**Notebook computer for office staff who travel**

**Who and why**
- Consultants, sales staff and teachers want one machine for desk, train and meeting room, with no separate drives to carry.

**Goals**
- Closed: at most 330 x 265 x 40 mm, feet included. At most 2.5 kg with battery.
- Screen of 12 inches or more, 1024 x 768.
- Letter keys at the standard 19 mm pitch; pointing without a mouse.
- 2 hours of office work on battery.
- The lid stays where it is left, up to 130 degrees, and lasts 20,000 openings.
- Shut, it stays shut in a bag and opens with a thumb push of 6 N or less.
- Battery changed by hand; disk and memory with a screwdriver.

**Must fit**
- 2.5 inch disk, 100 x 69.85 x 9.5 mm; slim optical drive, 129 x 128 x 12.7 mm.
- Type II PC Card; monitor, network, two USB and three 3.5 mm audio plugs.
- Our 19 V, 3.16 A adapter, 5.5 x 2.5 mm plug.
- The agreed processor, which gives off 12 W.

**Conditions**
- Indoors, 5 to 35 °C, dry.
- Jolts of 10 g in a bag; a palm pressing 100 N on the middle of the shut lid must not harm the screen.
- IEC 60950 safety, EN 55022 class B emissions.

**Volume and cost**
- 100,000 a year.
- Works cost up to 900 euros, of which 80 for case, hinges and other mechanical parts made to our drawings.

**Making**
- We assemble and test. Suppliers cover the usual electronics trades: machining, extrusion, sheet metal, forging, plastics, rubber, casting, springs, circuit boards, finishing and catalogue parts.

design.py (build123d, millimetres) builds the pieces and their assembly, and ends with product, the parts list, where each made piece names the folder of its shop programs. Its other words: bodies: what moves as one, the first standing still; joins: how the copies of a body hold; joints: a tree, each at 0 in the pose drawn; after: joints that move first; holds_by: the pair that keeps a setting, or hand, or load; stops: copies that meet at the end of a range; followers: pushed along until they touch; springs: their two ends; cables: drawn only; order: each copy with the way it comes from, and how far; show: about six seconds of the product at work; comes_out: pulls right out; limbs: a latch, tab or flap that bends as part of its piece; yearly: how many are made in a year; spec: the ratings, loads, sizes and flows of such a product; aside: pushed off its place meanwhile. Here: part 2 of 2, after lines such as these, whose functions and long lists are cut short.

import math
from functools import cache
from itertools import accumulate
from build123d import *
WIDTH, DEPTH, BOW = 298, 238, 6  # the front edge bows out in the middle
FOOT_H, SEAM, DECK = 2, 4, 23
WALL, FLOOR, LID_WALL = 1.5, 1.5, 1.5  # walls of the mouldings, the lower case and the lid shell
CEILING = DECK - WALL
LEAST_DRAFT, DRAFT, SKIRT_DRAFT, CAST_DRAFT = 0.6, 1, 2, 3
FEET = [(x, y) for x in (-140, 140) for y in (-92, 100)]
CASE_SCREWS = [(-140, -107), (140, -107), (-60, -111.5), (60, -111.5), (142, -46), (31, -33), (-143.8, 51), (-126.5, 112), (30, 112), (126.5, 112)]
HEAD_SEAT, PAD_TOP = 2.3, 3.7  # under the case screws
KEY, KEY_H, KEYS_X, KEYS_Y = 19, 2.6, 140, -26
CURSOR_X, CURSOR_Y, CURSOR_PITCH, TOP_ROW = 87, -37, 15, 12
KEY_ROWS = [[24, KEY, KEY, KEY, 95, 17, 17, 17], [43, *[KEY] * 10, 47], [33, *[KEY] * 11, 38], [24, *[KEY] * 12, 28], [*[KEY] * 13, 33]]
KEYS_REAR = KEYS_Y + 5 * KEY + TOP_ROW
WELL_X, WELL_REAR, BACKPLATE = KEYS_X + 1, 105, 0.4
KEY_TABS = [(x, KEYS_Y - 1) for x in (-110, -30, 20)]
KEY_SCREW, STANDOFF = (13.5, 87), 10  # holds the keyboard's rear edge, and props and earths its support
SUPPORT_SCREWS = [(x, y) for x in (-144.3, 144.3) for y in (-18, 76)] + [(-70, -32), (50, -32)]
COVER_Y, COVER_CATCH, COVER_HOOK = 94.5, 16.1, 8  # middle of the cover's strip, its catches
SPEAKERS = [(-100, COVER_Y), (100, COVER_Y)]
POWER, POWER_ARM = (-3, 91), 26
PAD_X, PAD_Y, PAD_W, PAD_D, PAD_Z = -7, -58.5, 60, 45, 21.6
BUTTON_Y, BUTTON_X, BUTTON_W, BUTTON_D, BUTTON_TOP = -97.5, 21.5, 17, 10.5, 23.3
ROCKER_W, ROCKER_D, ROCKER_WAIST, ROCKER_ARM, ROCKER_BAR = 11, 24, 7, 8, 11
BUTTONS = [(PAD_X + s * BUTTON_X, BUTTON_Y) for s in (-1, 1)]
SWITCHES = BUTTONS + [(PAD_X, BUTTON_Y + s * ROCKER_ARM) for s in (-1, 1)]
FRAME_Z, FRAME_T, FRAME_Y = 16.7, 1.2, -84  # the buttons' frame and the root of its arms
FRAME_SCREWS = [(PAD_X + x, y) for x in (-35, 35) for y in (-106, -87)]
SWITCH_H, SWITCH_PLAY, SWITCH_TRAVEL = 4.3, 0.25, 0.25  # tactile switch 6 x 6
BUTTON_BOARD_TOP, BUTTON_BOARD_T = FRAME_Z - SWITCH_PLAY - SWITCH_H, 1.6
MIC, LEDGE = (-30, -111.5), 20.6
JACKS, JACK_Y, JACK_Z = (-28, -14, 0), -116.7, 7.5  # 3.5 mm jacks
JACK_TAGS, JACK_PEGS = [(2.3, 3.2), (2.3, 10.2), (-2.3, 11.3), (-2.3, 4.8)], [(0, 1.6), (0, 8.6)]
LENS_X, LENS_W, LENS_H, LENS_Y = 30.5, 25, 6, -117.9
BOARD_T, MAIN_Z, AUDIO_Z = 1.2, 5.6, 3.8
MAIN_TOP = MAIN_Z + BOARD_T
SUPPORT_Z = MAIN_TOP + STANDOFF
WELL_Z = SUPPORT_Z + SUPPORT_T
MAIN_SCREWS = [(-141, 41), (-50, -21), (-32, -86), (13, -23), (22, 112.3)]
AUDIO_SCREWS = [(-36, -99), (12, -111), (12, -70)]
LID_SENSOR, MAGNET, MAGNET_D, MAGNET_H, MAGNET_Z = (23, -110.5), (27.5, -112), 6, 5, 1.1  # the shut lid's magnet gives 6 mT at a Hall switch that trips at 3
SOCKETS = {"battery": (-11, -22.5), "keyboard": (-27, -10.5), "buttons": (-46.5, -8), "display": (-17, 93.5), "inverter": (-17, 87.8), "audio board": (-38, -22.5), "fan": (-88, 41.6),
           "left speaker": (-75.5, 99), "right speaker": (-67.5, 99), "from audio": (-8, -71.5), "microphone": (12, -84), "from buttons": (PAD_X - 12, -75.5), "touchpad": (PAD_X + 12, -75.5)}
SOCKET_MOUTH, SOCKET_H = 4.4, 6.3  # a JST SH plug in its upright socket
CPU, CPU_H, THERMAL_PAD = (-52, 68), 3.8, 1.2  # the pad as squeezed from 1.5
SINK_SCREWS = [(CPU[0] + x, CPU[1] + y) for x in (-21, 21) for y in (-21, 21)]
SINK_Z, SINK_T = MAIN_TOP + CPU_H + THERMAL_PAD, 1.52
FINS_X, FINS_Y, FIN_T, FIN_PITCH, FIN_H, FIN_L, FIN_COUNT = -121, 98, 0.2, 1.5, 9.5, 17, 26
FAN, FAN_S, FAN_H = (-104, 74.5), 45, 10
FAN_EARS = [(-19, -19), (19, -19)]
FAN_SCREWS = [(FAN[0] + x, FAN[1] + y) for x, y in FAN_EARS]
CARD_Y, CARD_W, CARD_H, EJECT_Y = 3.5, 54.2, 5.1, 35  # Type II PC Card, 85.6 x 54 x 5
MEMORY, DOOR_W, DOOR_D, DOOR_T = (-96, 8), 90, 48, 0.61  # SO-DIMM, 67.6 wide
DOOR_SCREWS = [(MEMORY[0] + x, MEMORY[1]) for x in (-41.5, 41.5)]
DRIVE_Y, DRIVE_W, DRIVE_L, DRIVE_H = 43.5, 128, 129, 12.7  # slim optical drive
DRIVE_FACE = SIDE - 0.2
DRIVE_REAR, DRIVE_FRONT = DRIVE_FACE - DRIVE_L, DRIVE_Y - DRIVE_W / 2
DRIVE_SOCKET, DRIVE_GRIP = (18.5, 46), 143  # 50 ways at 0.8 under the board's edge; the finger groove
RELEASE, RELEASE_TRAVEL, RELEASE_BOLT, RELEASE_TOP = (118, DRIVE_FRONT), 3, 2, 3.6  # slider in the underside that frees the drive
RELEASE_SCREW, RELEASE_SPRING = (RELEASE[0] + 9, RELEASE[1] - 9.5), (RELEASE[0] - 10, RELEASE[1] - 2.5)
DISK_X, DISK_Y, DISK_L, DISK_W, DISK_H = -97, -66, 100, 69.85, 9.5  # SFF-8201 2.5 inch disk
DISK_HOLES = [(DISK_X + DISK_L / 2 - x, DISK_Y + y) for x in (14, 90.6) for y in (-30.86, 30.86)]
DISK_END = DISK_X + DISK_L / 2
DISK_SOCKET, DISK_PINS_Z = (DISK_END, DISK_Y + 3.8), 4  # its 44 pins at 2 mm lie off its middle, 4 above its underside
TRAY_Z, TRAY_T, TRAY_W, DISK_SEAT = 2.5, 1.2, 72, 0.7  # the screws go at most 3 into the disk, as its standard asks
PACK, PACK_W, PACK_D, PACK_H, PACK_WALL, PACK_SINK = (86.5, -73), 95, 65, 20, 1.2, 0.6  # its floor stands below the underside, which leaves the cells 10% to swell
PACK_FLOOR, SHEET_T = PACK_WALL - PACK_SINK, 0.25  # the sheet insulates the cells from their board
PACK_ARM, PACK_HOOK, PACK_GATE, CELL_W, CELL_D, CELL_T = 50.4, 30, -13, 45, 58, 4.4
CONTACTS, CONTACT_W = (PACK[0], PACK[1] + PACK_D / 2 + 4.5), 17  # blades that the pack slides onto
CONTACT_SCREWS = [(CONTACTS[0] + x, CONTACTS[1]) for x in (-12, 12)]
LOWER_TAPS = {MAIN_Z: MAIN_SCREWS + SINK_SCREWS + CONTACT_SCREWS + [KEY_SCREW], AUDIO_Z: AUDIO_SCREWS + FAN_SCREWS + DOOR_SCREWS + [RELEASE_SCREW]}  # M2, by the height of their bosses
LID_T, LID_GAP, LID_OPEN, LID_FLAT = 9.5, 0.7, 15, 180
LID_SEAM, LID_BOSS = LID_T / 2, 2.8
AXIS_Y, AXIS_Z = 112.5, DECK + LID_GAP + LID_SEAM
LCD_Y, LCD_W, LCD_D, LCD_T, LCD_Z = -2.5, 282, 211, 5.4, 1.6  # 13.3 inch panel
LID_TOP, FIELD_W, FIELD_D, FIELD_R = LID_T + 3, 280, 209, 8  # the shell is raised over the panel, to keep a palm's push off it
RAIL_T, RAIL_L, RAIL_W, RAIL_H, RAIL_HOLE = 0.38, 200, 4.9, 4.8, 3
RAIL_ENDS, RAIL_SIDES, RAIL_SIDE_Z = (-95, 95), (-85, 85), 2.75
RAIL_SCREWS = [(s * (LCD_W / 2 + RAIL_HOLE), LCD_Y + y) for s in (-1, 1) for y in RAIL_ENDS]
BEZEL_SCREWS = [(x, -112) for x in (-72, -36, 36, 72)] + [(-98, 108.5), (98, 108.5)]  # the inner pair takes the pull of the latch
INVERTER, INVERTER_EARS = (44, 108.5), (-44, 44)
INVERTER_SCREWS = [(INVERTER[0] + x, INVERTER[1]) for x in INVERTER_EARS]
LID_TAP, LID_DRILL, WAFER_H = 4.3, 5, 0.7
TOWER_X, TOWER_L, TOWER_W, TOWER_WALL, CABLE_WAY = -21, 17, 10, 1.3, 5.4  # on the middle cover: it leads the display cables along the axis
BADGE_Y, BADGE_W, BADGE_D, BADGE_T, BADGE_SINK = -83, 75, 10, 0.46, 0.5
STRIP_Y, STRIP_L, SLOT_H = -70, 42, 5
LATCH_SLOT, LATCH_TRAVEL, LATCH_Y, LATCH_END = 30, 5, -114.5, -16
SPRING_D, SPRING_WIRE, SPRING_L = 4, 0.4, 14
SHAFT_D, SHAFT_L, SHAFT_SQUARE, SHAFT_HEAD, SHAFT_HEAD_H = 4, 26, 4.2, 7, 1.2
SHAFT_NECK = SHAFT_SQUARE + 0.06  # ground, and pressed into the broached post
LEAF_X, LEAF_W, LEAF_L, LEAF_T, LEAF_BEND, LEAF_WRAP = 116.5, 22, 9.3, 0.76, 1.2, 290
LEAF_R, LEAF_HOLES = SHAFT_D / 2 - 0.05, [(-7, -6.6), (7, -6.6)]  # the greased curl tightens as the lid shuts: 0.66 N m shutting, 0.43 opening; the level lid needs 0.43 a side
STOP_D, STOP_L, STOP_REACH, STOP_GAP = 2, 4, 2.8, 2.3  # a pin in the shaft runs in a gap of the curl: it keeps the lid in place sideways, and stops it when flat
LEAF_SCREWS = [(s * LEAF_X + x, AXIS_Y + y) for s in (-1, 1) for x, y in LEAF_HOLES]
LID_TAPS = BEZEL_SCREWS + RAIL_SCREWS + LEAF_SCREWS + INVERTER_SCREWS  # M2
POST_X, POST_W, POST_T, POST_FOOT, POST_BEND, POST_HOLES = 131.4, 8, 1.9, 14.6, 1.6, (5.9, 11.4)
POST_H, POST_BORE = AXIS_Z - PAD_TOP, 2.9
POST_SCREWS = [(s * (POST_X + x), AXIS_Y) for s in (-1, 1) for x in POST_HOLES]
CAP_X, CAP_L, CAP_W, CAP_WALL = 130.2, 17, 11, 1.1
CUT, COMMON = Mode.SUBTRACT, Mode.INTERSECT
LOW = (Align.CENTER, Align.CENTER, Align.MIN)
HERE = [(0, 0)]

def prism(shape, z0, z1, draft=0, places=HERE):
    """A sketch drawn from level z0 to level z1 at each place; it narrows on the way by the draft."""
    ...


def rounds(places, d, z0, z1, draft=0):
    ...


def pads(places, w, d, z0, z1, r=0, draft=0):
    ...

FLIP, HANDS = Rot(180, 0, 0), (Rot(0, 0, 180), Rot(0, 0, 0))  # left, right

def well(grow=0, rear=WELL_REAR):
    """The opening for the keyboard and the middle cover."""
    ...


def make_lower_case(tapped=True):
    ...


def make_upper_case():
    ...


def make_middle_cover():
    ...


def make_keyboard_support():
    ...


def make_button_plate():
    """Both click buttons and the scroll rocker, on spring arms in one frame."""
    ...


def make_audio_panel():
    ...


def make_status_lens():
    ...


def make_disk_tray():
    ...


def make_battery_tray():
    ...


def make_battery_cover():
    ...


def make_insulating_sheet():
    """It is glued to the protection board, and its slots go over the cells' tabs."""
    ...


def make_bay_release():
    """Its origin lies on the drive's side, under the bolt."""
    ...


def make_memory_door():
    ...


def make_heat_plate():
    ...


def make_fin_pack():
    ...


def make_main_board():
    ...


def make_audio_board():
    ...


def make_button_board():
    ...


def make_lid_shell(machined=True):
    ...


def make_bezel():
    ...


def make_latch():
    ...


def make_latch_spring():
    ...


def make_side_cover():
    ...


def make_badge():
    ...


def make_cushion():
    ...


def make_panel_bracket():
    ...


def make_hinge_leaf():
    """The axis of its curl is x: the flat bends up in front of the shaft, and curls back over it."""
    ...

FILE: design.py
def make_hinge_shaft():
    with BuildPart() as shaft:
        add(rounds(HERE, SHAFT_D, -SHAFT_L, 0))
        chamfer(shaft.edges().sort_by(Axis.Z)[0], 0.4)
        add(pads(HERE, SHAFT_NECK, SHAFT_NECK, 0, POST_T))  # carries the torque
        add(rounds(HERE, SHAFT_HEAD, POST_T, POST_T + SHAFT_HEAD_H))
        with Locations(Location((0, 0, LEAF_X - POST_X), (90, 0, 0))):
            Cylinder(STOP_D / 2, SHAFT_HEAD, mode=CUT)
    return shaft.part

def make_hinge_post():
    with BuildPart() as post:
        add(pads([(POST_FOOT / 2, 0)], POST_FOOT, POST_W, 0, POST_T))
        add(pads([(POST_T / 2, 0)], POST_T, POST_W, 0, POST_H + POST_W / 2))
        for corner, r in ((0, POST_BEND + POST_T), (POST_T, POST_BEND)):
            fillet(post.edges().sort_by_distance((corner, 0, corner))[0], r)
        fillet(post.edges().filter_by(Axis.X).group_by(Axis.Z)[-1] + post.edges().filter_by(Axis.Z).group_by(Axis.X)[-1], 1.5)
        add(rounds([(x, 0) for x in POST_HOLES], POST_BORE, 0, POST_T), mode=CUT)
        with Locations((0, 0, POST_H)):
            Box(3 * POST_T, SHAFT_SQUARE, SHAFT_SQUARE, mode=CUT)
    return post.part


def cap_body(inset=0):
    with BuildPart() as body:
        add(pads([(CAP_L / 2, 0)], CAP_L - 2 * inset, CAP_W - 2 * inset, DECK - AXIS_Z, CAP_W / 2 - 0.2 - inset, 0, LEAST_DRAFT))
        fillet(body.edges().filter_by(Axis.X).group_by(Axis.Z)[-1], 2.5 - inset)
    return body.part


def make_hinge_cap():
    """The hinge's axis is x."""
    with BuildPart() as cap:
        add(cap_body())
        add(cap_body(CAP_WALL), mode=CUT)
        ribs = [(POST_X + POST_T - CAP_X + 0.52, s * (CAP_W / 2 - 1.25)) for s in (-1, 1)]
        add(pads(ribs, 1, 1.2, DECK - AXIS_Z, CAP_W / 2) & cap_body(0.3))  # the post lies between these and the inner wall
        with BuildSketch(Plane.YZ):  # a keyhole clips over the shaft
            Circle(SHAFT_D / 2 + 0.05)
            Polygon((-1.65, 0), (-1.65, -1.6), (-2.6, DECK - AXIS_Z), (2.6, DECK - AXIS_Z), (1.65, -1.6), (1.65, 0), align=None)
        extrude(amount=2, mode=CUT)
    return cap.part


# Bought units


def key_places():
    """Middle, width and depth of each key."""
    rows = [(-KEYS_X, KEYS_Y + k * KEY, KEY, row) for k, row in enumerate(KEY_ROWS)] + [(-KEYS_X, KEYS_REAR - TOP_ROW, TOP_ROW, [2 * KEYS_X / 17] * 17)]
    rows += [(CURSOR_X, CURSOR_Y + k * CURSOR_PITCH, CURSOR_PITCH, [(KEYS_X - CURSOR_X) / 3] * 3) for k in range(2)]
    return [((x + end - w / 2, y + d / 2), w, d) for x, y, d, row in rows for w, end in zip(row, accumulate(row))]


def make_keyboard_frame():
    with BuildPart() as frame:
        add(prism(well(-0.2, KEYS_REAR + 3), WELL_Z, WELL_Z + BACKPLATE))
        add(pads(KEY_TABS, 10, 4, WELL_Z, WELL_Z + BACKPLATE))
        add(pads([(KEY_SCREW[0], KEY_SCREW[1] - 1)], 9, 9, WELL_Z, WELL_Z + BACKPLATE, 1))
        add(rounds([KEY_SCREW], 2.6, WELL_Z, DECK), mode=CUT)
        add(pads([(0, KEYS_REAR + 0.5)], 2 * KEYS_X, 1, WELL_Z, WELL_Z + 2))
        add(pads([at for at, _, _ in key_places()], 8, 8, WELL_Z, DECK - KEY_H))  # scissor links and domes
    return frame.part


def make_key_caps():
    with BuildPart() as caps:
        add([pads([at], w - 1, d - 1, DECK - KEY_H, DECK, 0, 30) for at, w, d in key_places()])
    return caps.part


def make_block(w, d, h, r=0):
    with BuildPart() as block:
        add(pads(HERE, w, d, 0, h, r))
    return block.part


def make_lcd_panel():
    with BuildPart() as panel:
        Box(LCD_W, LCD_D, LCD_T, align=LOW)
        with Locations(*[Location((s * LCD_W / 2, y, LID_BOSS - RAIL_T + RAIL_SIDE_Z - LCD_Z), (0, 90, 0)) for s in (-1, 1) for y in RAIL_SIDES]):
            Cylinder(1, 7, mode=CUT)
    return panel.part


def make_inverter():
    with BuildPart() as inverter:
        add(pads(HERE, 95, 8, -0.8, 0))
        add(pads(HERE, 78, 8, 0, 4.5))
        add(rounds([(x, 0) for x in INVERTER_EARS], 2.4, -0.8, 0), mode=CUT)
    return inverter.part

def make_optical_drive():
    with BuildPart() as drive:
        add(pads([(DRIVE_FACE - DRIVE_L / 2, DRIVE_Y)], DRIVE_L, DRIVE_W, FLOOR, FLOOR + DRIVE_H))
        add(pads([(DRIVE_REAR, DRIVE_SOCKET[1])], 7.4, 22.6, 2.1, 5.3), mode=CUT)
        add(pads([RELEASE], 8.4, 2 * RELEASE_BOLT + 1, FLOOR, RELEASE_TOP + 1), mode=CUT)
        add(pads([(DRIVE_GRIP, DRIVE_Y)], 6, 26, FLOOR, FLOOR + 2.5, 1), mode=CUT)
        with BuildSketch(Plane.YZ.offset(DRIVE_FACE)):  # groove round the tray's face, eject button and release hole
            with Locations((DRIVE_Y - 1, 6.5)):
                RectangleRounded(123, 9, 1)
                RectangleRounded(121.6, 7.6, 0.5, mode=CUT)
            with Locations((33, 5.5)):
                SlotOverall(12, 3.5)
                SlotOverall(10.5, 2, mode=CUT)
            with Locations((68, 5)):
                Circle(0.8)
        extrude(amount=-1, mode=CUT)
    return drive.part


def make_hard_disk():
    with BuildPart() as disk:
        add(pads([(DISK_X, DISK_Y)], DISK_L, DISK_W, 0, DISK_H, 1.5))
        add(rounds(DISK_HOLES, 3, 0, 4), mode=CUT)
        add(pads([DISK_SOCKET], 8, 45.8, DISK_PINS_Z - 2.4, DISK_PINS_Z + 2.4), mode=CUT)
    return disk.part

def make_dock(length, high, nose, tails):
    """A socket at a board's edge that a drive slides onto: its bevelled nose points along x, and its tails lie between those heights."""
    with BuildPart() as dock:
        add(pads([(nose / 2, 0)], nose, length, -high / 2, high / 2))
        chamfer(dock.faces().sort_by(Axis.X)[-1].edges(), 0.6)
        add(pads([(-2.5, 0)], 7, length, *tails))
    return dock.part


def blades(grow=0):
    places = [(CONTACTS[0] + 2.5 * (k - 2.5), CONTACTS[1] - 5.75) for k in range(6)]
    return [pads(places, 0.6, 4.5 + 2 * grow, 10 - grow, 15 + 10 * grow)] + ([pads(places, 2, 7, PACK_H, PACK_H - 2, 0, 20)] if grow else [])  # the slots have a lead-in


def make_battery_contacts():
    with BuildPart() as contacts:
        add([pads([CONTACTS], CONTACT_W, 7, MAIN_Z, 15.5), pads([CONTACTS], CONTACT_W + 12, 5, MAIN_Z, MAIN_TOP), *blades()])
        add(rounds(CONTACT_SCREWS, 2.4, MAIN_Z, MAIN_TOP), mode=CUT)
    return contacts.part


def make_protection_board():
    y = PACK[1] + CELL_D / 2
    with BuildPart() as board:
        add([pads([(PACK[0], y)], 80, 2.4, PACK_FLOOR, 18.5), pads([(PACK[0], y + 1.05)], CONTACT_W, 4.5, 8.5, PACK_H)])
        add(blades(0.6), mode=CUT)
    return board.part


def make_fan_housing():
    with BuildPart() as housing:
        add([rounds(HERE, FAN_S, 0, FAN_H), pads([(0, FAN_S / 4)], FAN_S, FAN_S / 2, 0, FAN_H)])
        add(rounds(FAN_EARS, 10, AUDIO_Z - FLOOR, AUDIO_Z - FLOOR + 1.2))
        add([rounds(HERE, FAN_S - 2, 1, FAN_H - 1), pads([(2, FAN_S / 4)], FAN_S - 7, FAN_S / 2, 1, FAN_H - 1), rounds(HERE, 30, 1, FAN_H)], mode=CUT)
        add(rounds(FAN_EARS, 2.4, 0, FAN_H), mode=CUT)
        add(rounds(HERE, 3, 1, 7))
    return housing.part


def make_fan_rotor():
    with BuildPart() as rotor:
        add(rounds(HERE, 18, 1.1, FAN_H - 1.5))
        with BuildSketch(Plane.XY.offset(2)):
            with PolarLocations(13.5, 15):
                Rectangle(11, 0.7, rotation=15)
        extrude(amount=FAN_H - 3.5)
        add(rounds(HERE, 3.1, 1, 7.1), mode=CUT)
    return rotor.part


def make_processor():
    with BuildPart() as processor:
        add([pads(HERE, 27, 27, 0, CPU_H - 1.5, 1), pads(HERE, 22, 22, 0, CPU_H, 1)])
    return processor.part


def make_card_cage():
    with BuildPart() as cage:
        add([pads([(-101, CARD_Y)], 92, CARD_W + 2.4, 0, CARD_H + 0.7), pads([(-104.5, EJECT_Y - 0.5)], 89, 5.5, 0, 4.5)])
        add(pads([(-105, CARD_Y)], 86, CARD_W, 0.3, 0.3 + CARD_H), mode=CUT)
        add(pads([(x, CARD_Y + y) for x in (-120, -90) for y in (-12, 12)], 22, 14, 1, 6, 3), mode=CUT)
    return cage.part


def make_memory_socket():
    with BuildPart() as socket:
        add(pads([(0, 5)], 72, 30, 0, -3.8))
        add(pads([(0, -2)], 67.8, 30, 0, -3.8), mode=CUT)
        add(pads(HERE, 67.8, 31.75, -1.42, -2.38), mode=CUT)  # its contacts grip the module
    return socket.part


def make_memory_module():
    with BuildPart() as module:
        add([pads(HERE, 67.6, 31.75, -1.4, -2.4), pads([(14 * k - 21, -2) for k in range(4)], 10, 22, -0.3, -3.5)])
    return module.part


def make_jack():
    with BuildPart() as jack:
        add([pads([(0, 6.05)], 6.1, 12.1, 0, 5), pads(JACK_TAGS, 0.3, 1.2, 0, -2.5), rounds(JACK_PEGS, 1.1, 0, -1)])
        with Locations(Location((0, -2, 2.5), (-90, 0, 0))):
            Cylinder(2.5, 2, align=LOW)
            Cylinder(1.8, 14.5, align=LOW, mode=CUT)
    return jack.part


def make_switch_body():
    with BuildPart() as body:
        add([pads(HERE, 6, 6, 0, 3.5), pads([(0, -2.25), (0, 2.25)], 9, 0.7, 0, 0.3)])
        add(rounds(HERE, 3.7, 2.7 - SWITCH_TRAVEL, 3.5), mode=CUT)
    return body.part


def make_speaker():
    with BuildPart() as speaker:
        add([pads(HERE, 40, 20, 0, -2, 6), rounds(HERE, 14, 0, -4)])
        add(pads(HERE, 36, 16, 0, -1, 5), mode=CUT)
    return speaker.part


def make_sleeve(outer, bore, length):
    with BuildPart() as sleeve:
        add(rounds(HERE, outer, -length, 0))
        add(rounds(HERE, bore, -length, 0), mode=CUT)
    return sleeve.part


def make_standoff():
    with BuildPart() as standoff:
        with BuildSketch():
            RegularPolygon(2, 6, major_radius=False)
        extrude(amount=STANDOFF)
        add(rounds(HERE, 2, -4, 0))
        add(rounds(HERE, 2, STANDOFF - 5, STANDOFF), mode=CUT)
    return standoff.part


def make_screw(d, length, head, high):
    with BuildPart() as screw:
        add(rounds(HERE, head, 0, high))
        fillet(screw.edges().sort_by(Axis.Z)[-1], high / 2)
        add(rounds(HERE, d, -length, 0))
        add([pads(HERE, d, d / 4, high / 3, high), pads(HERE, d / 4, d, high / 3, high)], mode=CUT)
    return screw.part


BASE = Pos(0, 0, FOOT_H)
LID = BASE * Pos(0, AXIS_Y, AXIS_Z) * Rot(-LID_OPEN, 0, 0) * Pos(0, -AXIS_Y, -LID_SEAM)


def at(frame, places, z, piece, turn=Rot(0, 0, 0)):
    return [frame * Pos(x, y, z) * turn * piece for x, y in places]


def paired(frame, y, z, piece, place=Pos(0, 0, 0)):
    """A copy on the left and one on the right."""
    return [frame * Pos(0, y, z) * hand * place * piece for hand in HANDS]


if __name__ == "__main__":
    pan, wafer = make_screw(2, 4, 4, 1.6), make_screw(2, 4, 4, WAFER_H)
    small_insert, switch, plunger = make_sleeve(3, 2, 3), make_switch_body(), rounds(HERE, 3.5, 2.7, SWITCH_H)
    cell, spring, pins_z = make_block(CELL_W, CELL_D, CELL_T, 2), make_latch_spring(), TRAY_Z + TRAY_T + DISK_PINS_Z
    assembly = Compound(children=[
        BASE * make_lower_case(),  # Lower case-1
        BASE * make_upper_case(),  # Upper case-1
        BASE * make_middle_cover(),  # Middle cover-1
        BASE * Pos(0, 0, SUPPORT_Z) * make_keyboard_support(),  # Keyboard support-1
        BASE * make_keyboard_frame(),  # Keyboard frame-1
        BASE * make_key_caps(),  # Key caps-1
        BASE * Pos(PAD_X, PAD_Y, PAD_Z) * make_block(PAD_W, PAD_D, 1, 1),  # Touchpad-1
        BASE * make_button_plate(),  # Button plate-1
        BASE * Pos(0, 0, BUTTON_BOARD_TOP - BUTTON_BOARD_T) * make_button_board(),  # Button board-1
        *at(BASE, SWITCHES, BUTTON_BOARD_TOP, switch) + at(BASE, [POWER], MAIN_TOP, switch),  # Switch body
        *at(BASE, SWITCHES, BUTTON_BOARD_TOP, plunger) + at(BASE, [POWER], MAIN_TOP, plunger),  # Switch button
        BASE * Pos(*MIC, LEDGE) * rounds(HERE, 6, -2.2, 0),  # Microphone-1
        *at(BASE, SPEAKERS, CEILING, make_speaker()),  # Speaker
        BASE * make_audio_panel(),  # Audio panel-1
        BASE * Pos(LENS_X, LENS_Y, JACK_Z) * Rot(90, 0, 0) * make_status_lens(),  # Status lens-1
        BASE * Pos(0, 0, AUDIO_Z) * make_audio_board(),  # Audio board-1
        *at(BASE, [(x, JACK_Y) for x in JACKS], AUDIO_Z + BOARD_T, make_jack()),  # Audio jack
        BASE * Pos(0, 0, MAIN_Z) * make_main_board(),  # Main board-1
        BASE * Pos(*CPU, MAIN_TOP) * make_processor(),  # Processor-1
        BASE * Pos(0, 0, MAIN_TOP) * make_card_cage(),  # Card cage-1
        BASE * Pos(*MEMORY, MAIN_Z) * make_memory_socket(),  # Memory socket-1
        BASE * Pos(*MEMORY, MAIN_Z) * make_memory_module(),  # Memory module-1
        BASE * make_memory_door(),  # Memory door-1
        BASE * Pos(*CPU, SINK_Z - THERMAL_PAD) * make_block(22, 22, THERMAL_PAD),  # Thermal pad-1
        BASE * Pos(0, 0, SINK_Z) * make_heat_plate(),  # Heat plate-1
        BASE * Pos(FINS_X, FINS_Y, SINK_Z - FIN_H) * make_fin_pack(),  # Fin pack-1
        BASE * Pos(-81, 85, SINK_Z + SINK_T) * Rot(0, 0, -31) * make_block(86, 8, 2.5, 4),  # Heat pipe-1
        *at(BASE, SINK_SCREWS, SINK_Z, make_sleeve(4, 2.2, SINK_Z - MAIN_TOP)),  # Spacer
        BASE * Pos(*FAN, FLOOR) * make_fan_housing(),  # Fan housing-1
        BASE * Pos(*FAN, FLOOR) * make_fan_rotor(),  # Fan rotor-1
        BASE * make_optical_drive(),  # Optical drive-1
        BASE * Pos(*DRIVE_SOCKET, 3.7) * make_dock(22, 2.6, 4.8, (-1.3, MAIN_Z - 3.7)),  # Drive socket-1
        BASE * Pos(*RELEASE) * make_bay_release(),  # Bay release-1
        BASE * Pos(DISK_END + 2.5, DISK_SOCKET[1], pins_z) * HANDS[0] * make_dock(45, 4, 6, (MAIN_TOP - pins_z, 1)),  # Disk socket-1
        BASE * Pos(*KEY_SCREW, MAIN_TOP) * make_standoff(),  # Standoff-1
        BASE * make_disk_tray(),  # Disk tray-1
        BASE * Pos(0, 0, TRAY_Z + TRAY_T) * make_hard_disk(),  # Hard disk-1
        BASE * Pos(*PACK) * make_battery_tray(),  # Battery tray-1
        BASE * Pos(*PACK) * make_battery_cover(),  # Battery cover-1
        *[BASE * Pos(*PACK) * Pos(s * (CELL_W / 2 + 0.85), -1.8, PACK_FLOOR + k * CELL_T) * cell for k in range(4) for s in (-1, 1)],  # Cell
        BASE * make_protection_board(),  # Protection board-1
        BASE * make_insulating_sheet(),  # Insulating sheet-1
        BASE * make_battery_contacts(),  # Battery contacts-1
        *at(BASE, FEET, 0, rounds(HERE, 10, 0, -FOOT_H, 22)),  # Foot
        *paired(BASE, AXIS_Y, PAD_TOP, make_hinge_post(), Pos(POST_X, 0, 0)),  # Hinge post
        *paired(BASE, AXIS_Y, AXIS_Z, make_hinge_shaft(), Pos(POST_X, 0, 0) * Rot(0, 90, 0)),  # Hinge shaft
        *at(BASE, [(s * LEAF_X, AXIS_Y + STOP_REACH) for s in (-1, 1)], AXIS_Z, make_sleeve(STOP_D, 1.2, STOP_L), Rot(-90, 0, 0)),  # Stop pin
        *paired(BASE, AXIS_Y, AXIS_Z, make_hinge_cap(), Pos(CAP_X, 0, 0)),  # Hinge cap
        *at(LID, [(-LEAF_X, AXIS_Y), (LEAF_X, AXIS_Y)], LID_SEAM, make_hinge_leaf()),  # Hinge leaf
        LID * make_lid_shell(),  # Lid shell-1
        LID * make_bezel(),  # Bezel-1
        LID * Pos(0, BADGE_Y, LID_TOP - BADGE_SINK) * make_badge(),  # Badge-1
        LID * Pos(0, LCD_Y, LCD_Z) * make_lcd_panel(),  # LCD panel-1
        *paired(LID, LCD_Y, LID_BOSS - RAIL_T, make_panel_bracket(), Pos(LCD_W / 2, 0, 0)),  # Panel bracket
        LID * Pos(*INVERTER, LID_BOSS) * make_inverter(),  # Inverter-1
        LID * make_latch(),  # Latch-1
        LID * Pos(LATCH_END, LATCH_Y, LID_SEAM) * Rot(0, -90, 0) * spring,  # Latch spring-1
        BASE * Pos(*RELEASE_SPRING, RELEASE_TOP) * Rot(90, 0, 0) * spring,  # Latch spring-2
        LID * Pos(*MAGNET, MAGNET_Z) * rounds(HERE, MAGNET_D, 0, MAGNET_H),  # Lid magnet-1
        *paired(LID, STRIP_Y, 0, make_side_cover()),  # Side cover
        *at(LID, BEZEL_SCREWS, -LID_GAP, make_cushion()),  # Cushion
        *at(BASE, CASE_SCREWS, PAD_TOP, make_sleeve(3.5, 2.5, 4), FLIP),  # Case insert
        *at(BASE, SUPPORT_SCREWS, WELL_Z, small_insert, FLIP) + at(BASE, FRAME_SCREWS, FRAME_Z + FRAME_T, small_insert, FLIP),  # Deck insert
        *at(BASE, CASE_SCREWS, HEAD_SEAT, make_screw(2.5, 6, 5, 2.1), FLIP),  # Case screw
        *at(BASE, POST_SCREWS, PAD_TOP + POST_T, make_screw(2.5, 5, 4.5, 0.8)),  # Hinge screw
        *at(BASE, MAIN_SCREWS + CONTACT_SCREWS, MAIN_TOP, pan) + at(BASE, AUDIO_SCREWS + FAN_SCREWS, AUDIO_Z + BOARD_T, pan),  # Board screw
        *at(BASE, SUPPORT_SCREWS, SUPPORT_Z, pan, FLIP),  # Support screw
        *at(BASE, SINK_SCREWS, SINK_Z + SINK_T, make_screw(2, 12, 4, 1.6)),  # Sink screw
        *at(BASE, FRAME_SCREWS, BUTTON_BOARD_TOP - BUTTON_BOARD_T, make_screw(2, 10, 4, 1.6), FLIP),  # Button screw
        *at(BASE, DOOR_SCREWS, 0, wafer, FLIP),  # Door screw
        *at(BASE, DISK_HOLES[2:], TRAY_Z, make_screw(3, 4, 5, 0.8), FLIP),  # Drive screw
        *at(BASE, [RELEASE_SCREW], AUDIO_Z, make_screw(2, 3, 8, WAFER_H)),  # Release screw
        *at(BASE, [KEY_SCREW], WELL_Z + BACKPLATE, wafer),  # Keyboard screw
        *at(BASE, DISK_HOLES[:2], DISK_SEAT, make_screw(3, 6, 5, 0.8), FLIP),  # Disk screw
        *[c for y in RAIL_SIDES for c in paired(LID, LCD_Y, LID_BOSS - RAIL_T + RAIL_SIDE_Z, make_screw(2, 3, 4, WAFER_H), Pos(LCD_W / 2 + RAIL_T, y, 0) * Rot(0, 90, 0))],  # Panel screw
        *at(LID, RAIL_SCREWS, LID_BOSS - RAIL_T, wafer, FLIP) + at(LID, LEAF_SCREWS, LID_SEAM - LEAF_R - LEAF_T, wafer, FLIP) + at(LID, INVERTER_SCREWS, LID_BOSS - 0.8, wafer, FLIP),  # Lid screw
        *at(LID, BEZEL_SCREWS, LCD_Z, wafer, FLIP),  # Bezel screw
    ])


def made(name, material, finish, **more):
    return {name: {"folder": name.lower().replace(" ", "_"), "material": material, "finish": finish, **more}}


def bought(name, sold_as, material, finish, grams, **more):
    return {name: {"bought": sold_as, "material": material, "finish": finish, "grams": grams, **more}}


def thread(d, start, end, male=False):
    return {"male": male, "d": d, "pitch": {2: 0.4, 2.5: 0.45, 3: 0.5}[d], "from": start, "to": end}


def wafer_screw(name, d, length):
    return bought(name, f"wafer head screw M{d}x{length}, cross recess, nylon patch", "steel", "blackened steel", round(0.006 * d * d * (length + 2), 2), threads=[thread(d, [0, 0, 0], [0, 0, -length], True)])


def copies(name, last, first=1):
    return [f"{name}-{k}" for k in range(first, last + 1)]


def joined(names, to, how):
    return [[name, to, how] for name in names]


def put(names, way=None, travel=30):
    return {"put": names if isinstance(names, list) else [names], **({"from": way, "travel": travel} if way else {})}


def group(name, *steps):
    return {"group": name, "steps": list(steps)}


def in_base(x, y, z):
    return [x, y, z + FOOT_H]


def in_lid(x, y, z):
    return list((LID * Pos(x, y, z)).position)


def cable(d, finish, *points):
    """Through points of the base, or of the lid where they begin with "lid"."""
    spots = [("lid", Vector(in_lid(*p[1:]))) if p[0] == "lid" else ("base", Vector(in_base(*p))) for p in points]
    ways = [(spots[min(k + 1, len(spots) - 1)][1] - spots[max(k - 1, 0)][1]).normalized() for k in range(len(spots))]
    return {"d": d, "finish": finish, "through": [[body, list(spot), list(way)] for (body, spot), way in zip(spots, ways)]}


def leads(*points, colours=("red", "black"), d=0.8):
    """Wires side by side."""
    shifts = [d * (k - (len(colours) - 1) / 2) for k in range(len(colours))]
    return [cable(d, colour + " rubber", *[(*p[:-3], p[-3] + s, p[-2] + s, p[-1]) for p in points]) for colour, s in zip(colours, shifts)]


def ribbon(*points):
    return leads(*points, colours=("white", "white"))

def socket(name, z, way=(0, 0)):
    return SOCKETS[name][0] + SOCKET_MOUTH * way[0], SOCKETS[name][1] + SOCKET_MOUTH * way[1], z


def into_lid(dy):
    """Under the middle cover, up its tower and along the axis."""
    return [(TOWER_X + 2 * dy, 100, 17), (TOWER_X + 2 * dy, AXIS_Y - 2, 18), (TOWER_X + 2, AXIS_Y + dy, AXIS_Z - 1.5), (TOWER_X + TOWER_L / 2, AXIS_Y + dy, AXIS_Z), ("lid", TOWER_X + 12.5, AXIS_Y + dy, LID_SEAM)]


UP, DOWN, LEFT, RIGHT, FORE, AFT = [0, 0, 1], [0, 0, -1], [-1, 0, 0], [1, 0, 0], [0, -1, 0], [0, 1, 0]
BACK = [0, math.sin(math.radians(LID_OPEN)), math.cos(math.radians(LID_OPEN))]
FACE = [-v for v in BACK]
GREY, SILVER, PALE, DARK = "#9a9b9e", "#c2c3c6", "#dedede", "#2c2d30"
KEYBOARD, SWITCH, BLOWER = "notebook keyboard, 84 keys, 19 mm pitch", "click switch, surface mount, 6 mm square, 4.3 high, 1.6 N", "blower fan 45 x 45 x 10, 5 V 1 W"
FLAT, PLUG, BUTTON_FLAT = MAIN_TOP + 1, MAIN_TOP + SOCKET_H, BUTTON_BOARD_TOP + 1  # where cables enter their sockets
CLICKS = ["left click", "right click", "scroll down", "scroll up", "power on"]

CLICK_ANGLE, ROCK_ANGLE, POWER_ANGLE = (math.degrees((SWITCH_PLAY + SWITCH_TRAVEL) / arm) for arm in (FRAME_Y - BUTTON_Y, ROCKER_ARM, POWER_ARM))

product = {
    "name": "Notebook computer",
    "yearly": 100000,
    "pieces": {
        **made("Lower case", "aluminium A380", GREY + " paint", threads=[thread(2, [x, y, top], [x, y, DOOR_T]) for top, places in LOWER_TAPS.items() for x, y in places]
               + [thread(2.5, [x, y, PAD_TOP], [x, y, 0]) for x, y in POST_SCREWS]),
        **made("Lid shell", "aluminium A380", SILVER + " paint", threads=[thread(2, [x, y, LID_BOSS], [x, y, LID_BOSS + LID_TAP]) for x, y in LID_TAPS]),
        **made("Upper case", "PC-ABS V0", GREY + " plastic"),
        **made("Middle cover", "PC-ABS V0", GREY + " plastic"),
        **made("Bezel", "PC-ABS V0", GREY + " plastic"),
        **made("Button plate", "PC-ABS V0", PALE + " plastic"),
        **made("Audio panel", "PC-ABS V0", "#a9aaad plastic"),
        **made("Status lens", "PC", SILVER + " plastic"),
        **made("Disk tray", "PC-ABS V0", "#77787b plastic"),
        **made("Battery tray", "PC-ABS V0", GREY + " plastic"),
        **made("Battery cover", "PC-ABS V0", GREY + " plastic"),
        **made("Insulating sheet", "PC", "white plastic"),
        **made("Hinge cap", "acetal (POM)", GREY + " plastic"),
        **made("Latch", "acetal (POM)", "#6a6b6e plastic"),
        **made("Bay release", "acetal (POM)", "#6a6b6e plastic"),
        **made("Latch spring", "stainless steel 304", "stainless steel"),
        **made("Side cover", "rubber EPDM", "black rubber"),
        **made("Cushion", "rubber EPDM", "grey rubber"),
        **made("Badge", "aluminium 5052-H32", SILVER + " paint"),
        **made("Keyboard support", "aluminium 5052-H32", "aluminium"),
        **made("Memory door", "aluminium 5052-H32", GREY + " paint"),
        **made("Heat plate", "aluminium 1050-H14", "nickel"),
        **made("Fin pack", "aluminium 1050-H14", "nickel"),
        **made("Panel bracket", "stainless steel 304", "stainless steel"),
        **made("Hinge leaf", "steel C45", "blackened steel", flexible=True),
        **made("Hinge shaft", "case-hardening steel 16MnCr5", "steel"),
        **made("Hinge post", "structural steel S355", "zinc steel"),
        **made("Main board", "FR4", "green"),
        **made("Audio board", "FR4", "green"),
        **made("Button board", "FR4", "green"),
        **bought("Keyboard frame", KEYBOARD, "steel", DARK + " paint", 80),
        **bought("Key caps", KEYBOARD, "ABS", "#c8c8ca plastic", 50),
        **bought("Touchpad", "capacitive touchpad module 60 x 45, 3.3 V", "FR4", "#eeeeee plastic", 6),
        **bought("Switch body", SWITCH, "PA6", "black plastic", 0.25),
        **bought("Switch button", SWITCH, "acetal", "grey plastic", 0.03),
        **bought("Microphone", "electret microphone, 6 mm, with leads", "aluminium", "aluminium", 0.2),
        **bought("Speaker", "loudspeaker 40 x 20 x 4, 8 ohm, 1.5 W", "steel", "black plastic", 5),
        **bought("Audio jack", "audio jack socket for boards 3.5 mm, stereo, with switch, 5 mm high", "PA6", PALE + " plastic", 0.35),
        **bought("Processor", "mobile processor chip 650 MHz, 1.6 V 12 W, ball grid 27 x 27, with heat spreader", "FR4", "dark green plastic", 12),
        **bought("Card cage", "PC Card socket, Type II, 68 pins, with a push-push ejector whose button pops out 8 mm", "stainless steel", "stainless steel", 20),
        **bought("Memory socket", "SO-DIMM socket, 144 pins", "PA6", "white plastic", 3),
        **bought("Memory module", "SO-DIMM 128 MB, 144 pins, 3.3 V", "FR4", "green plastic", 9),
        **bought("Thermal pad", "thermal pad 22 x 22 x 1.5, 6 W/mK", "silicone", "grey rubber", 2),
        **bought("Heat pipe", "heat pipe 6 x 86, flattened to 2.5", "copper", "copper", 7),
        **bought("Spacer", "spacer sleeve 4 x 2.2 x 5", "brass", "brass", 0.4),
        **bought("Fan housing", BLOWER, "PBT", "black plastic", 9),
        **bought("Fan rotor", BLOWER, "PBT", DARK + " plastic", 6),
        **bought("Optical drive", "slim optical drive module 12.7 mm, 5 V, with 50-pin plug, latch notch and finger groove", "steel", "#8e8f92 plastic", 200),
        **bought("Drive socket", "slim ATAPI docking socket for boards, 50 pins, 0.8 pitch", "PA6", "black plastic", 1.5),
        **bought("Disk socket", "ATA docking socket for boards, 44 pins, 2 mm pitch, right angle", "PA6", "black plastic", 2.5),
        **bought("Standoff", "hexagon standoff M2x10, male and female", "brass", "brass", 1.1, threads=[thread(2, [0, 0, 0], [0, 0, -4], True), thread(2, [0, 0, STANDOFF], [0, 0, STANDOFF - 5])]),
        **bought("Stop pin", "spring pin ISO 8752 2x4", "spring steel", "blackened steel", 0.06),
        "Lid magnet": {"bought": f"MAGNET {MAGNET_D}x{MAGNET_H}"},
        **bought("Hard disk", "hard disk 2.5 inch, 9.5 mm, 12 GB, 5 V", "aluminium", "aluminium", 99, threads=[thread(3, [x, y, 0], [x, y, 4]) for x, y in DISK_HOLES]),
        **bought("Cell", "lithium-ion pouch cell 444558, 3.7 V, 1.8 Ah", "aluminium", "aluminium", 33),  # 4 in series, 2 in parallel
        **bought("Protection board", "battery protection module 4S 14.8 V 5 A, with thermistor and blade socket", "FR4", "green plastic", 8),
        **bought("Battery contacts", "blade connector, 6 ways, 2.5 pitch, 7 A, with leads", "PA6", "black plastic", 3),
        **bought("LCD panel", "TFT display module 13.3 inch, 1024 x 768, in a steel frame, with backlight lamp 4 W", "steel", "#14181f glass", 430, threads=[
            thread(2, [s * LCD_W / 2, y, LID_BOSS - RAIL_T + RAIL_SIDE_Z - LCD_Z], [s * (LCD_W / 2 - 3.5), y, LID_BOSS - RAIL_T + RAIL_SIDE_Z - LCD_Z]) for s in (-1, 1) for y in RAIL_SIDES]),
        **bought("Inverter", "backlight inverter module, 5 V 5 W, insulated", "FR4", "green plastic", 10),
        "Foot": {"bought": "FOOT 10x2"},
        "Case insert": {"bought": "INSERT M2.5x4"},
        "Deck insert": {"bought": "INSERT M2x3"},
        **{name: {"bought": "ISO7045 " + size} for name, size in (("Case screw", "M2.5x6"), ("Board screw", "M2x4"), ("Support screw", "M2x4"), ("Sink screw", "M2x12"), ("Button screw", "M2x10"))},
        **wafer_screw("Door screw", 2, 4), **wafer_screw("Panel screw", 2, 3), **wafer_screw("Lid screw", 2, 4), **wafer_screw("Bezel screw", 2, 4),
        **wafer_screw("Drive screw", 3, 4), **wafer_screw("Disk screw", 3, 6), **wafer_screw("Keyboard screw", 2, 4), **wafer_screw("Hinge screw", 2.5, 5),
        **bought("Release screw", "flat head screw M2x3, head 8 across, cross recess, nylon patch", "steel", "blackened steel", 0.35, threads=[thread(2, [0, 0, 0], [0, 0, -3], True)]),
    },
    "bodies": {
        "base": ["Lower case-1"],
        "lid": ["Lid shell-1", "Bezel-1", "Badge-1", "LCD panel-1", "Inverter-1", "Latch spring-1", "Lid magnet-1", *copies("Panel bracket", 2), *copies("Hinge leaf", 2), *copies("Side cover", 2),
                *copies("Cushion", 6), *copies("Panel screw", 4), *copies("Lid screw", 10), *copies("Bezel screw", 6)],
        "latch": ["Latch-1"],
        "release": ["Bay release-1"],
        "drive": ["Optical drive-1"],
        "rotor": ["Fan rotor-1"],
        **{name: [button] for name, button in zip(CLICKS, copies("Switch button", 5))},
    },
    "joins": [
        *joined(copies("Case insert", 10) + copies("Deck insert", 10), "Upper case-1", "press"),  # knurled and melted in
        *joined(["Touchpad-1", "Microphone-1"], "Upper case-1", "glue"),
        *joined(copies("Speaker", 2), "Middle cover-1", "glue"),
        *joined(copies("Switch body", 4), "Button board-1", "solder"),
        *joined(["Switch body-5", "Processor-1", "Card cage-1", "Memory socket-1", "Disk socket-1", "Drive socket-1"], "Main board-1", "solder"),
        *joined(copies("Audio jack", 3), "Audio board-1", "solder"),
        *joined(["Fin pack-1", "Heat pipe-1"], "Heat plate-1", "solder"),
        *joined(copies("Foot", 4), "Lower case-1", "glue"),
        *joined(["Cell-1", "Cell-2", "Protection board-1"], "Battery tray-1", "glue"),
        *[[f"Cell-{k + 2}", f"Cell-{k}", "glue"] for k in range(1, 7)],
        *[[f"Cushion-{k}", f"Bezel screw-{k}", "glue"] for k in range(1, 7)],
        *[[f"Hinge shaft-{k}", f"Hinge post-{k}", "press"] for k in (1, 2)],
        *[[f"Stop pin-{k}", f"Hinge shaft-{k}", "press"] for k in (1, 2)],
        *[[f"Hinge cap-{k}", f"Hinge shaft-{k}", "snap"] for k in (1, 2)],
        ["Middle cover-1", "Upper case-1", "snap"], ["Battery cover-1", "Lower case-1", "snap"], ["Bezel-1", "Lid shell-1", "snap"],
        ["Battery cover-1", "Battery tray-1", "weld"],  # ultrasonic
        ["Insulating sheet-1", "Protection board-1", "glue"],
        ["Memory module-1", "Memory socket-1", "press"],  # held by the socket's spring contacts and two latches
        ["Thermal pad-1", "Processor-1", "glue"],  # only tacky, and squeezed by the heat plate
        ["Status lens-1", "Audio panel-1", "glue"], ["Badge-1", "Lid shell-1", "glue"], ["Lid magnet-1", "Bezel-1", "glue"],
    ],
    "joints": [
        {"name": "lid", "type": "hinge", "on": "base", "moves": "lid", "at": in_base(0, AXIS_Y, AXIS_Z), "axis": LEFT, "range": [-LID_OPEN, LID_FLAT - LID_OPEN],
         "after": {"latch": LATCH_TRAVEL}, "holds_by": ["Hinge leaf-2", "Hinge shaft-2"]},  # the left hinge holds as much
        {"name": "latch", "type": "slide", "on": "lid", "moves": "latch", "at": in_lid(0, LATCH_Y, LID_SEAM), "axis": LEFT, "range": [0, LATCH_TRAVEL]},
        {"name": "release", "type": "slide", "on": "base", "moves": "release", "at": in_base(*RELEASE, RELEASE_TOP), "axis": FORE, "range": [0, RELEASE_TRAVEL]},
        {"name": "drive", "type": "slide", "on": "base", "moves": "drive", "at": in_base(DRIVE_FACE, DRIVE_Y, SEAM), "axis": RIGHT, "range": [0, DRIVE_L + 1], "after": {"release": RELEASE_TRAVEL}, "comes_out": True},
        {"name": "fan", "type": "hinge", "on": "base", "moves": "rotor", "at": in_base(*FAN, SEAM), "axis": UP},
        *[{"name": name, "type": "slide", "on": "base", "moves": name, "at": in_base(x, y, z + SWITCH_H), "axis": DOWN, "range": [0, SWITCH_TRAVEL]}
          for name, (x, y), z in zip(CLICKS, [*SWITCHES, POWER], [BUTTON_BOARD_TOP] * 4 + [MAIN_TOP])],
    ],
    "limbs": [
        *[{"name": name, "of": "Button plate-1", "box": [[x - 8.6, y - 6, FRAME_Z - 0.1], [x + 8.6, FRAME_Y, BUTTON_TOP + 1]], "at": [x, FRAME_Y, FRAME_Z + 0.5], "axis": RIGHT, "range": [0, CLICK_ANGLE]}
          for name, (x, y) in zip(("left button", "right button"), BUTTONS)],
        {"name": "rocker", "of": "Button plate-1", "box": [[PAD_X - 7.5, BUTTON_Y - 13, BUTTON_BOARD_TOP], [PAD_X + 7.5, BUTTON_Y + 13, BUTTON_TOP + 1]], "at": [PAD_X, BUTTON_Y, FRAME_Z + 0.5], "axis": RIGHT, "range": [-ROCK_ANGLE, ROCK_ANGLE]},
        {"name": "power button", "of": "Middle cover-1", "box": [[POWER[0] - 4.3, POWER[1] - 4.3, MAIN_TOP], [POWER[0] + POWER_ARM, POWER[1] + 4.3, DECK + 1]], "at": [POWER[0] + POWER_ARM, POWER[1], DECK - WALL / 2], "axis": FORE, "range": [0, POWER_ANGLE]},
    ],
    "followers": [{"joint": name, "between": [button, by], "toward": -1} for name, button, by in zip(CLICKS, copies("Switch button", 5), ["left button", "right button", "rocker", "rocker", "power button"])],
    "stops": [
        {"joint": "lid", "at": -LID_OPEN, "between": ["Cushion-1", "Upper case-1"]},
        {"joint": "lid", "at": LID_FLAT - LID_OPEN, "between": ["Hinge leaf-2", "Stop pin-2"]},
        {"joint": "drive", "at": 0, "between": ["Optical drive-1", "Lower case-1"]},
        *[{"joint": "release", "at": end, "between": ["Bay release-1", "Lower case-1"]} for end in (0, RELEASE_TRAVEL)],
        *[{"joint": "latch", "at": end, "between": ["Latch-1", "Lid shell-1"]} for end in (0, LATCH_TRAVEL)],
    ],
    "springs": [{"copy": "Latch spring-1", "from": ["lid", in_lid(LATCH_END - SPRING_L, LATCH_Y, LID_SEAM)], "to": ["latch", in_lid(LATCH_END, LATCH_Y, LID_SEAM)]},
                {"copy": "Latch spring-2", "from": ["base", in_base(RELEASE_SPRING[0], RELEASE_SPRING[1] - SPRING_L, RELEASE_TOP)], "to": ["release", in_base(*RELEASE_SPRING, RELEASE_TOP)]}],
    "cables": [
        *leads((CONTACTS[0] - CONTACT_W / 2, CONTACTS[1], 12), (60, -36, 12), (42, -36, 11.5), (31, -39.8, 11), (-9, -35, 9.5), socket("battery", 9.5, FORE),
               colours=("red", "red", "black", "black"), d=1.3),  # two contacts of the plug share each pole
        *[tab for s in (-1, 1) for k in range(4) for tab in leads(*[(PACK[0] + s * CELL_W / 2, PACK[1] + CELL_D / 2 + y, PACK_FLOOR + (k + 0.5) * CELL_T) for y in (-2.2, -0.8)])],  # the cells' flat tabs
        *leads((FAN[0], FAN[1] - FAN_S / 2, 9), (-99, 48.5, 13), (-90, 43, 15), socket("fan", PLUG), colours=("red", "black", "yellow")),
        *leads((SPEAKERS[0][0] + 7, COVER_Y, 18), (-84, 98, 17.5), (-77, 99, 15.5), socket("left speaker", PLUG)),
        *leads((SPEAKERS[1][0] - 7, COVER_Y, 18), (75, 96, 16), (0, 97, 16), (-28, 90, 17.5), (-52, 90, 17.5), (-66, 98, 15.5), socket("right speaker", PLUG)),
        *leads((*MIC, LEDGE - 2.2), (-25, -112.5, 14), (-21, -111, 9), (-16, -94, 9), (10, -94, 8.5), socket("microphone", AUDIO_Z + BOARD_T + 1.5, (0, -0.7))),
        cable(2, "black fabric", socket("inverter", PLUG), (-15, 90, 17.5), *into_lid(1.2), ("lid", INVERTER[0] - 47.5, INVERTER[1] + 3, LID_BOSS)),  # 5 wires in a cloth sleeve: two for 5 V, two for ground, and the lamp's enable
        *leads(("lid", INVERTER[0] + 39, INVERTER[1] - 3, 5), ("lid", 88, 104.3, 5), ("lid", 94, LCD_Y + LCD_D / 2, 5)),
        cable(2, "black fabric", socket("display", PLUG), (-19, 95, 15), *into_lid(-1.2), ("lid", -6, 108, LID_SEAM), ("lid", -6, LCD_Y + LCD_D / 2, LID_SEAM)),  # 14 fine wires in a cloth sleeve
        *ribbon((-27, -12, WELL_Z), (-27, -8, 14.5), (-27, -3, 10.5), socket("keyboard", FLAT, AFT)),
        *ribbon((PAD_X, PAD_Y, PAD_Z), (-2, -61, 16), (4, -67, BUTTON_FLAT), socket("touchpad", BUTTON_FLAT, AFT)),
        *ribbon(socket("from buttons", BUTTON_FLAT, AFT), (-22, -58, 13), (-43, -33, 12), (-46.5, -18, 9.5), socket("buttons", FLAT, FORE)),
        *ribbon(socket("from audio", AUDIO_Z + BOARD_T + 1, AFT), (-10, -58, 8.5), (-36, -36, 9), socket("audio board", FLAT, FORE)),
    ],
    "order": [
        group("main board", put("Main board-1"), put(["Processor-1", "Card cage-1", "Disk socket-1"], UP), put(["Switch body-5", "Switch button-5"], UP), put(["Memory socket-1", "Drive socket-1"], DOWN), {"put": ["Memory module-1"], "path": [[0, -3.5, 0], [0, 0, -20]]}),
        group("cooler", put("Heat plate-1"), put("Heat pipe-1", UP), put("Fin pack-1", DOWN)),
        group("audio", put("Audio board-1"), put(copies("Audio jack", 3), UP), put("Audio panel-1", FORE), put("Status lens-1", FORE)),
        group("buttons", put("Button board-1"), *[put([f"Switch body-{k}", f"Switch button-{k}"], UP) for k in range(1, 5)]),
        group("deck", put("Upper case-1"), put(copies("Case insert", 10) + copies("Deck insert", 10), DOWN), put("Touchpad-1", UP), put("Microphone-1", DOWN), put("Button plate-1", DOWN),
              put("@buttons", DOWN), put(copies("Button screw", 4), DOWN), put("Keyboard support-1", DOWN), put(copies("Support screw", 6), DOWN)),
        group("cover", put("Middle cover-1"), put(copies("Speaker", 2), DOWN)),
        group("disk", put("Disk tray-1"), put("Hard disk-1", UP), put(copies("Drive screw", 2), DOWN)),
        group("protection", put("Protection board-1"), put("Insulating sheet-1", FORE)),
        group("battery", put("Battery tray-1"), *[put(copies("Cell", k + 1, k), UP) for k in (1, 3, 5, 7)], put("@protection", UP), put("Battery cover-1", UP)),
        *[group(f"hinge {k}", put(f"Hinge post-{k}"), put(f"Hinge shaft-{k}", out), put(f"Hinge leaf-{k}", inward), put(f"Stop pin-{k}", AFT)) for k, out, inward in ((1, LEFT, RIGHT), (2, RIGHT, LEFT))],
        group("screen", put("LCD panel-1"), put("Panel bracket-1", LEFT), put("Panel bracket-2", RIGHT), put(["Panel screw-1", "Panel screw-3"], LEFT), put(["Panel screw-2", "Panel screw-4"], RIGHT)),
        group("slider", put("Latch-1"), put("Latch spring-1", LEFT)),
        group("bay slider", put("Bay release-1"), put("Latch spring-2", FORE)),
        group("frame", put("Bezel-1"), put("Lid magnet-1", BACK)),
        group("display", put("Lid shell-1"), put("Badge-1", BACK), put("@screen", FACE), put("Inverter-1", FACE), put("@hinge 1", FACE, 40), put("@hinge 2", FACE, 40), put(copies("Lid screw", 10), FACE),
              put("@slider", FACE), put(copies("Side cover", 2), FACE), put("@frame", FACE, 40), put(copies("Bezel screw", 6), FACE), put(copies("Cushion", 6), FACE)),
        put("Lower case-1"), put("@bay slider", UP), put("Release screw-1", UP), put("@main board", UP), put(["Fan housing-1", "Fan rotor-1"], UP), put("@audio", UP), put("Battery contacts-1", UP), put([*copies("Board screw", 12), "Standoff-1"], UP),
        put(["Thermal pad-1", *copies("Spacer", 4)], UP), put("@cooler", UP), put(copies("Sink screw", 4), UP),
        put("@deck", UP), put(copies("Case screw", 10), DOWN), {"put": ["Keyboard frame-1", "Key caps-1"], "path": [[0, 2.5, 0], [0, 0, 30]]}, put("Keyboard screw-1", UP),
        put("@cover", UP),  # the display lies behind the base with its cables plugged in: the tower is open below, and goes over them
        put("@display", UP, 40), put(copies("Hinge screw", 4), UP, 40), put(copies("Hinge cap", 2), UP),
        {**put("Optical drive-1", RIGHT, 140), "aside": {"Bay release-1": [0, -RELEASE_TRAVEL, 0]}}, put("@disk", LEFT, 105), put(copies("Disk screw", 2), DOWN),
        put("Memory door-1", DOWN), put(copies("Door screw", 2), DOWN), put("@battery", DOWN), put(copies("Foot", 4), DOWN),
    ],
    "show": [
        {"move": {"latch": LATCH_TRAVEL}, "seconds": 0.3}, {"move": {"lid": -LID_OPEN}, "seconds": 0.6}, {"move": {"latch": 0}, "seconds": 0.4},
        {"move": {"latch": LATCH_TRAVEL}, "seconds": 0.5}, {"move": {"lid": 100}, "seconds": 1.8}, {"move": {"latch": 0, "power button": POWER_ANGLE}, "seconds": 0.4},
        {"light": True, "move": {"power button": 0}, "seconds": 0.5}, {"move": {"fan": 1440, "left button": CLICK_ANGLE, "rocker": ROCK_ANGLE}, "seconds": 1}, {"move": {"left button": 0, "rocker": 0}, "seconds": 0.5},
    ],
    "spec": {"volts": 19, "watts": 60, "grams": 2250, "size": [WIDTH, DEPTH, None], "run_hours": 2},  # 53 Wh last 2 hours at up to 26 W; with every part and port at its most it draws 47 W
}
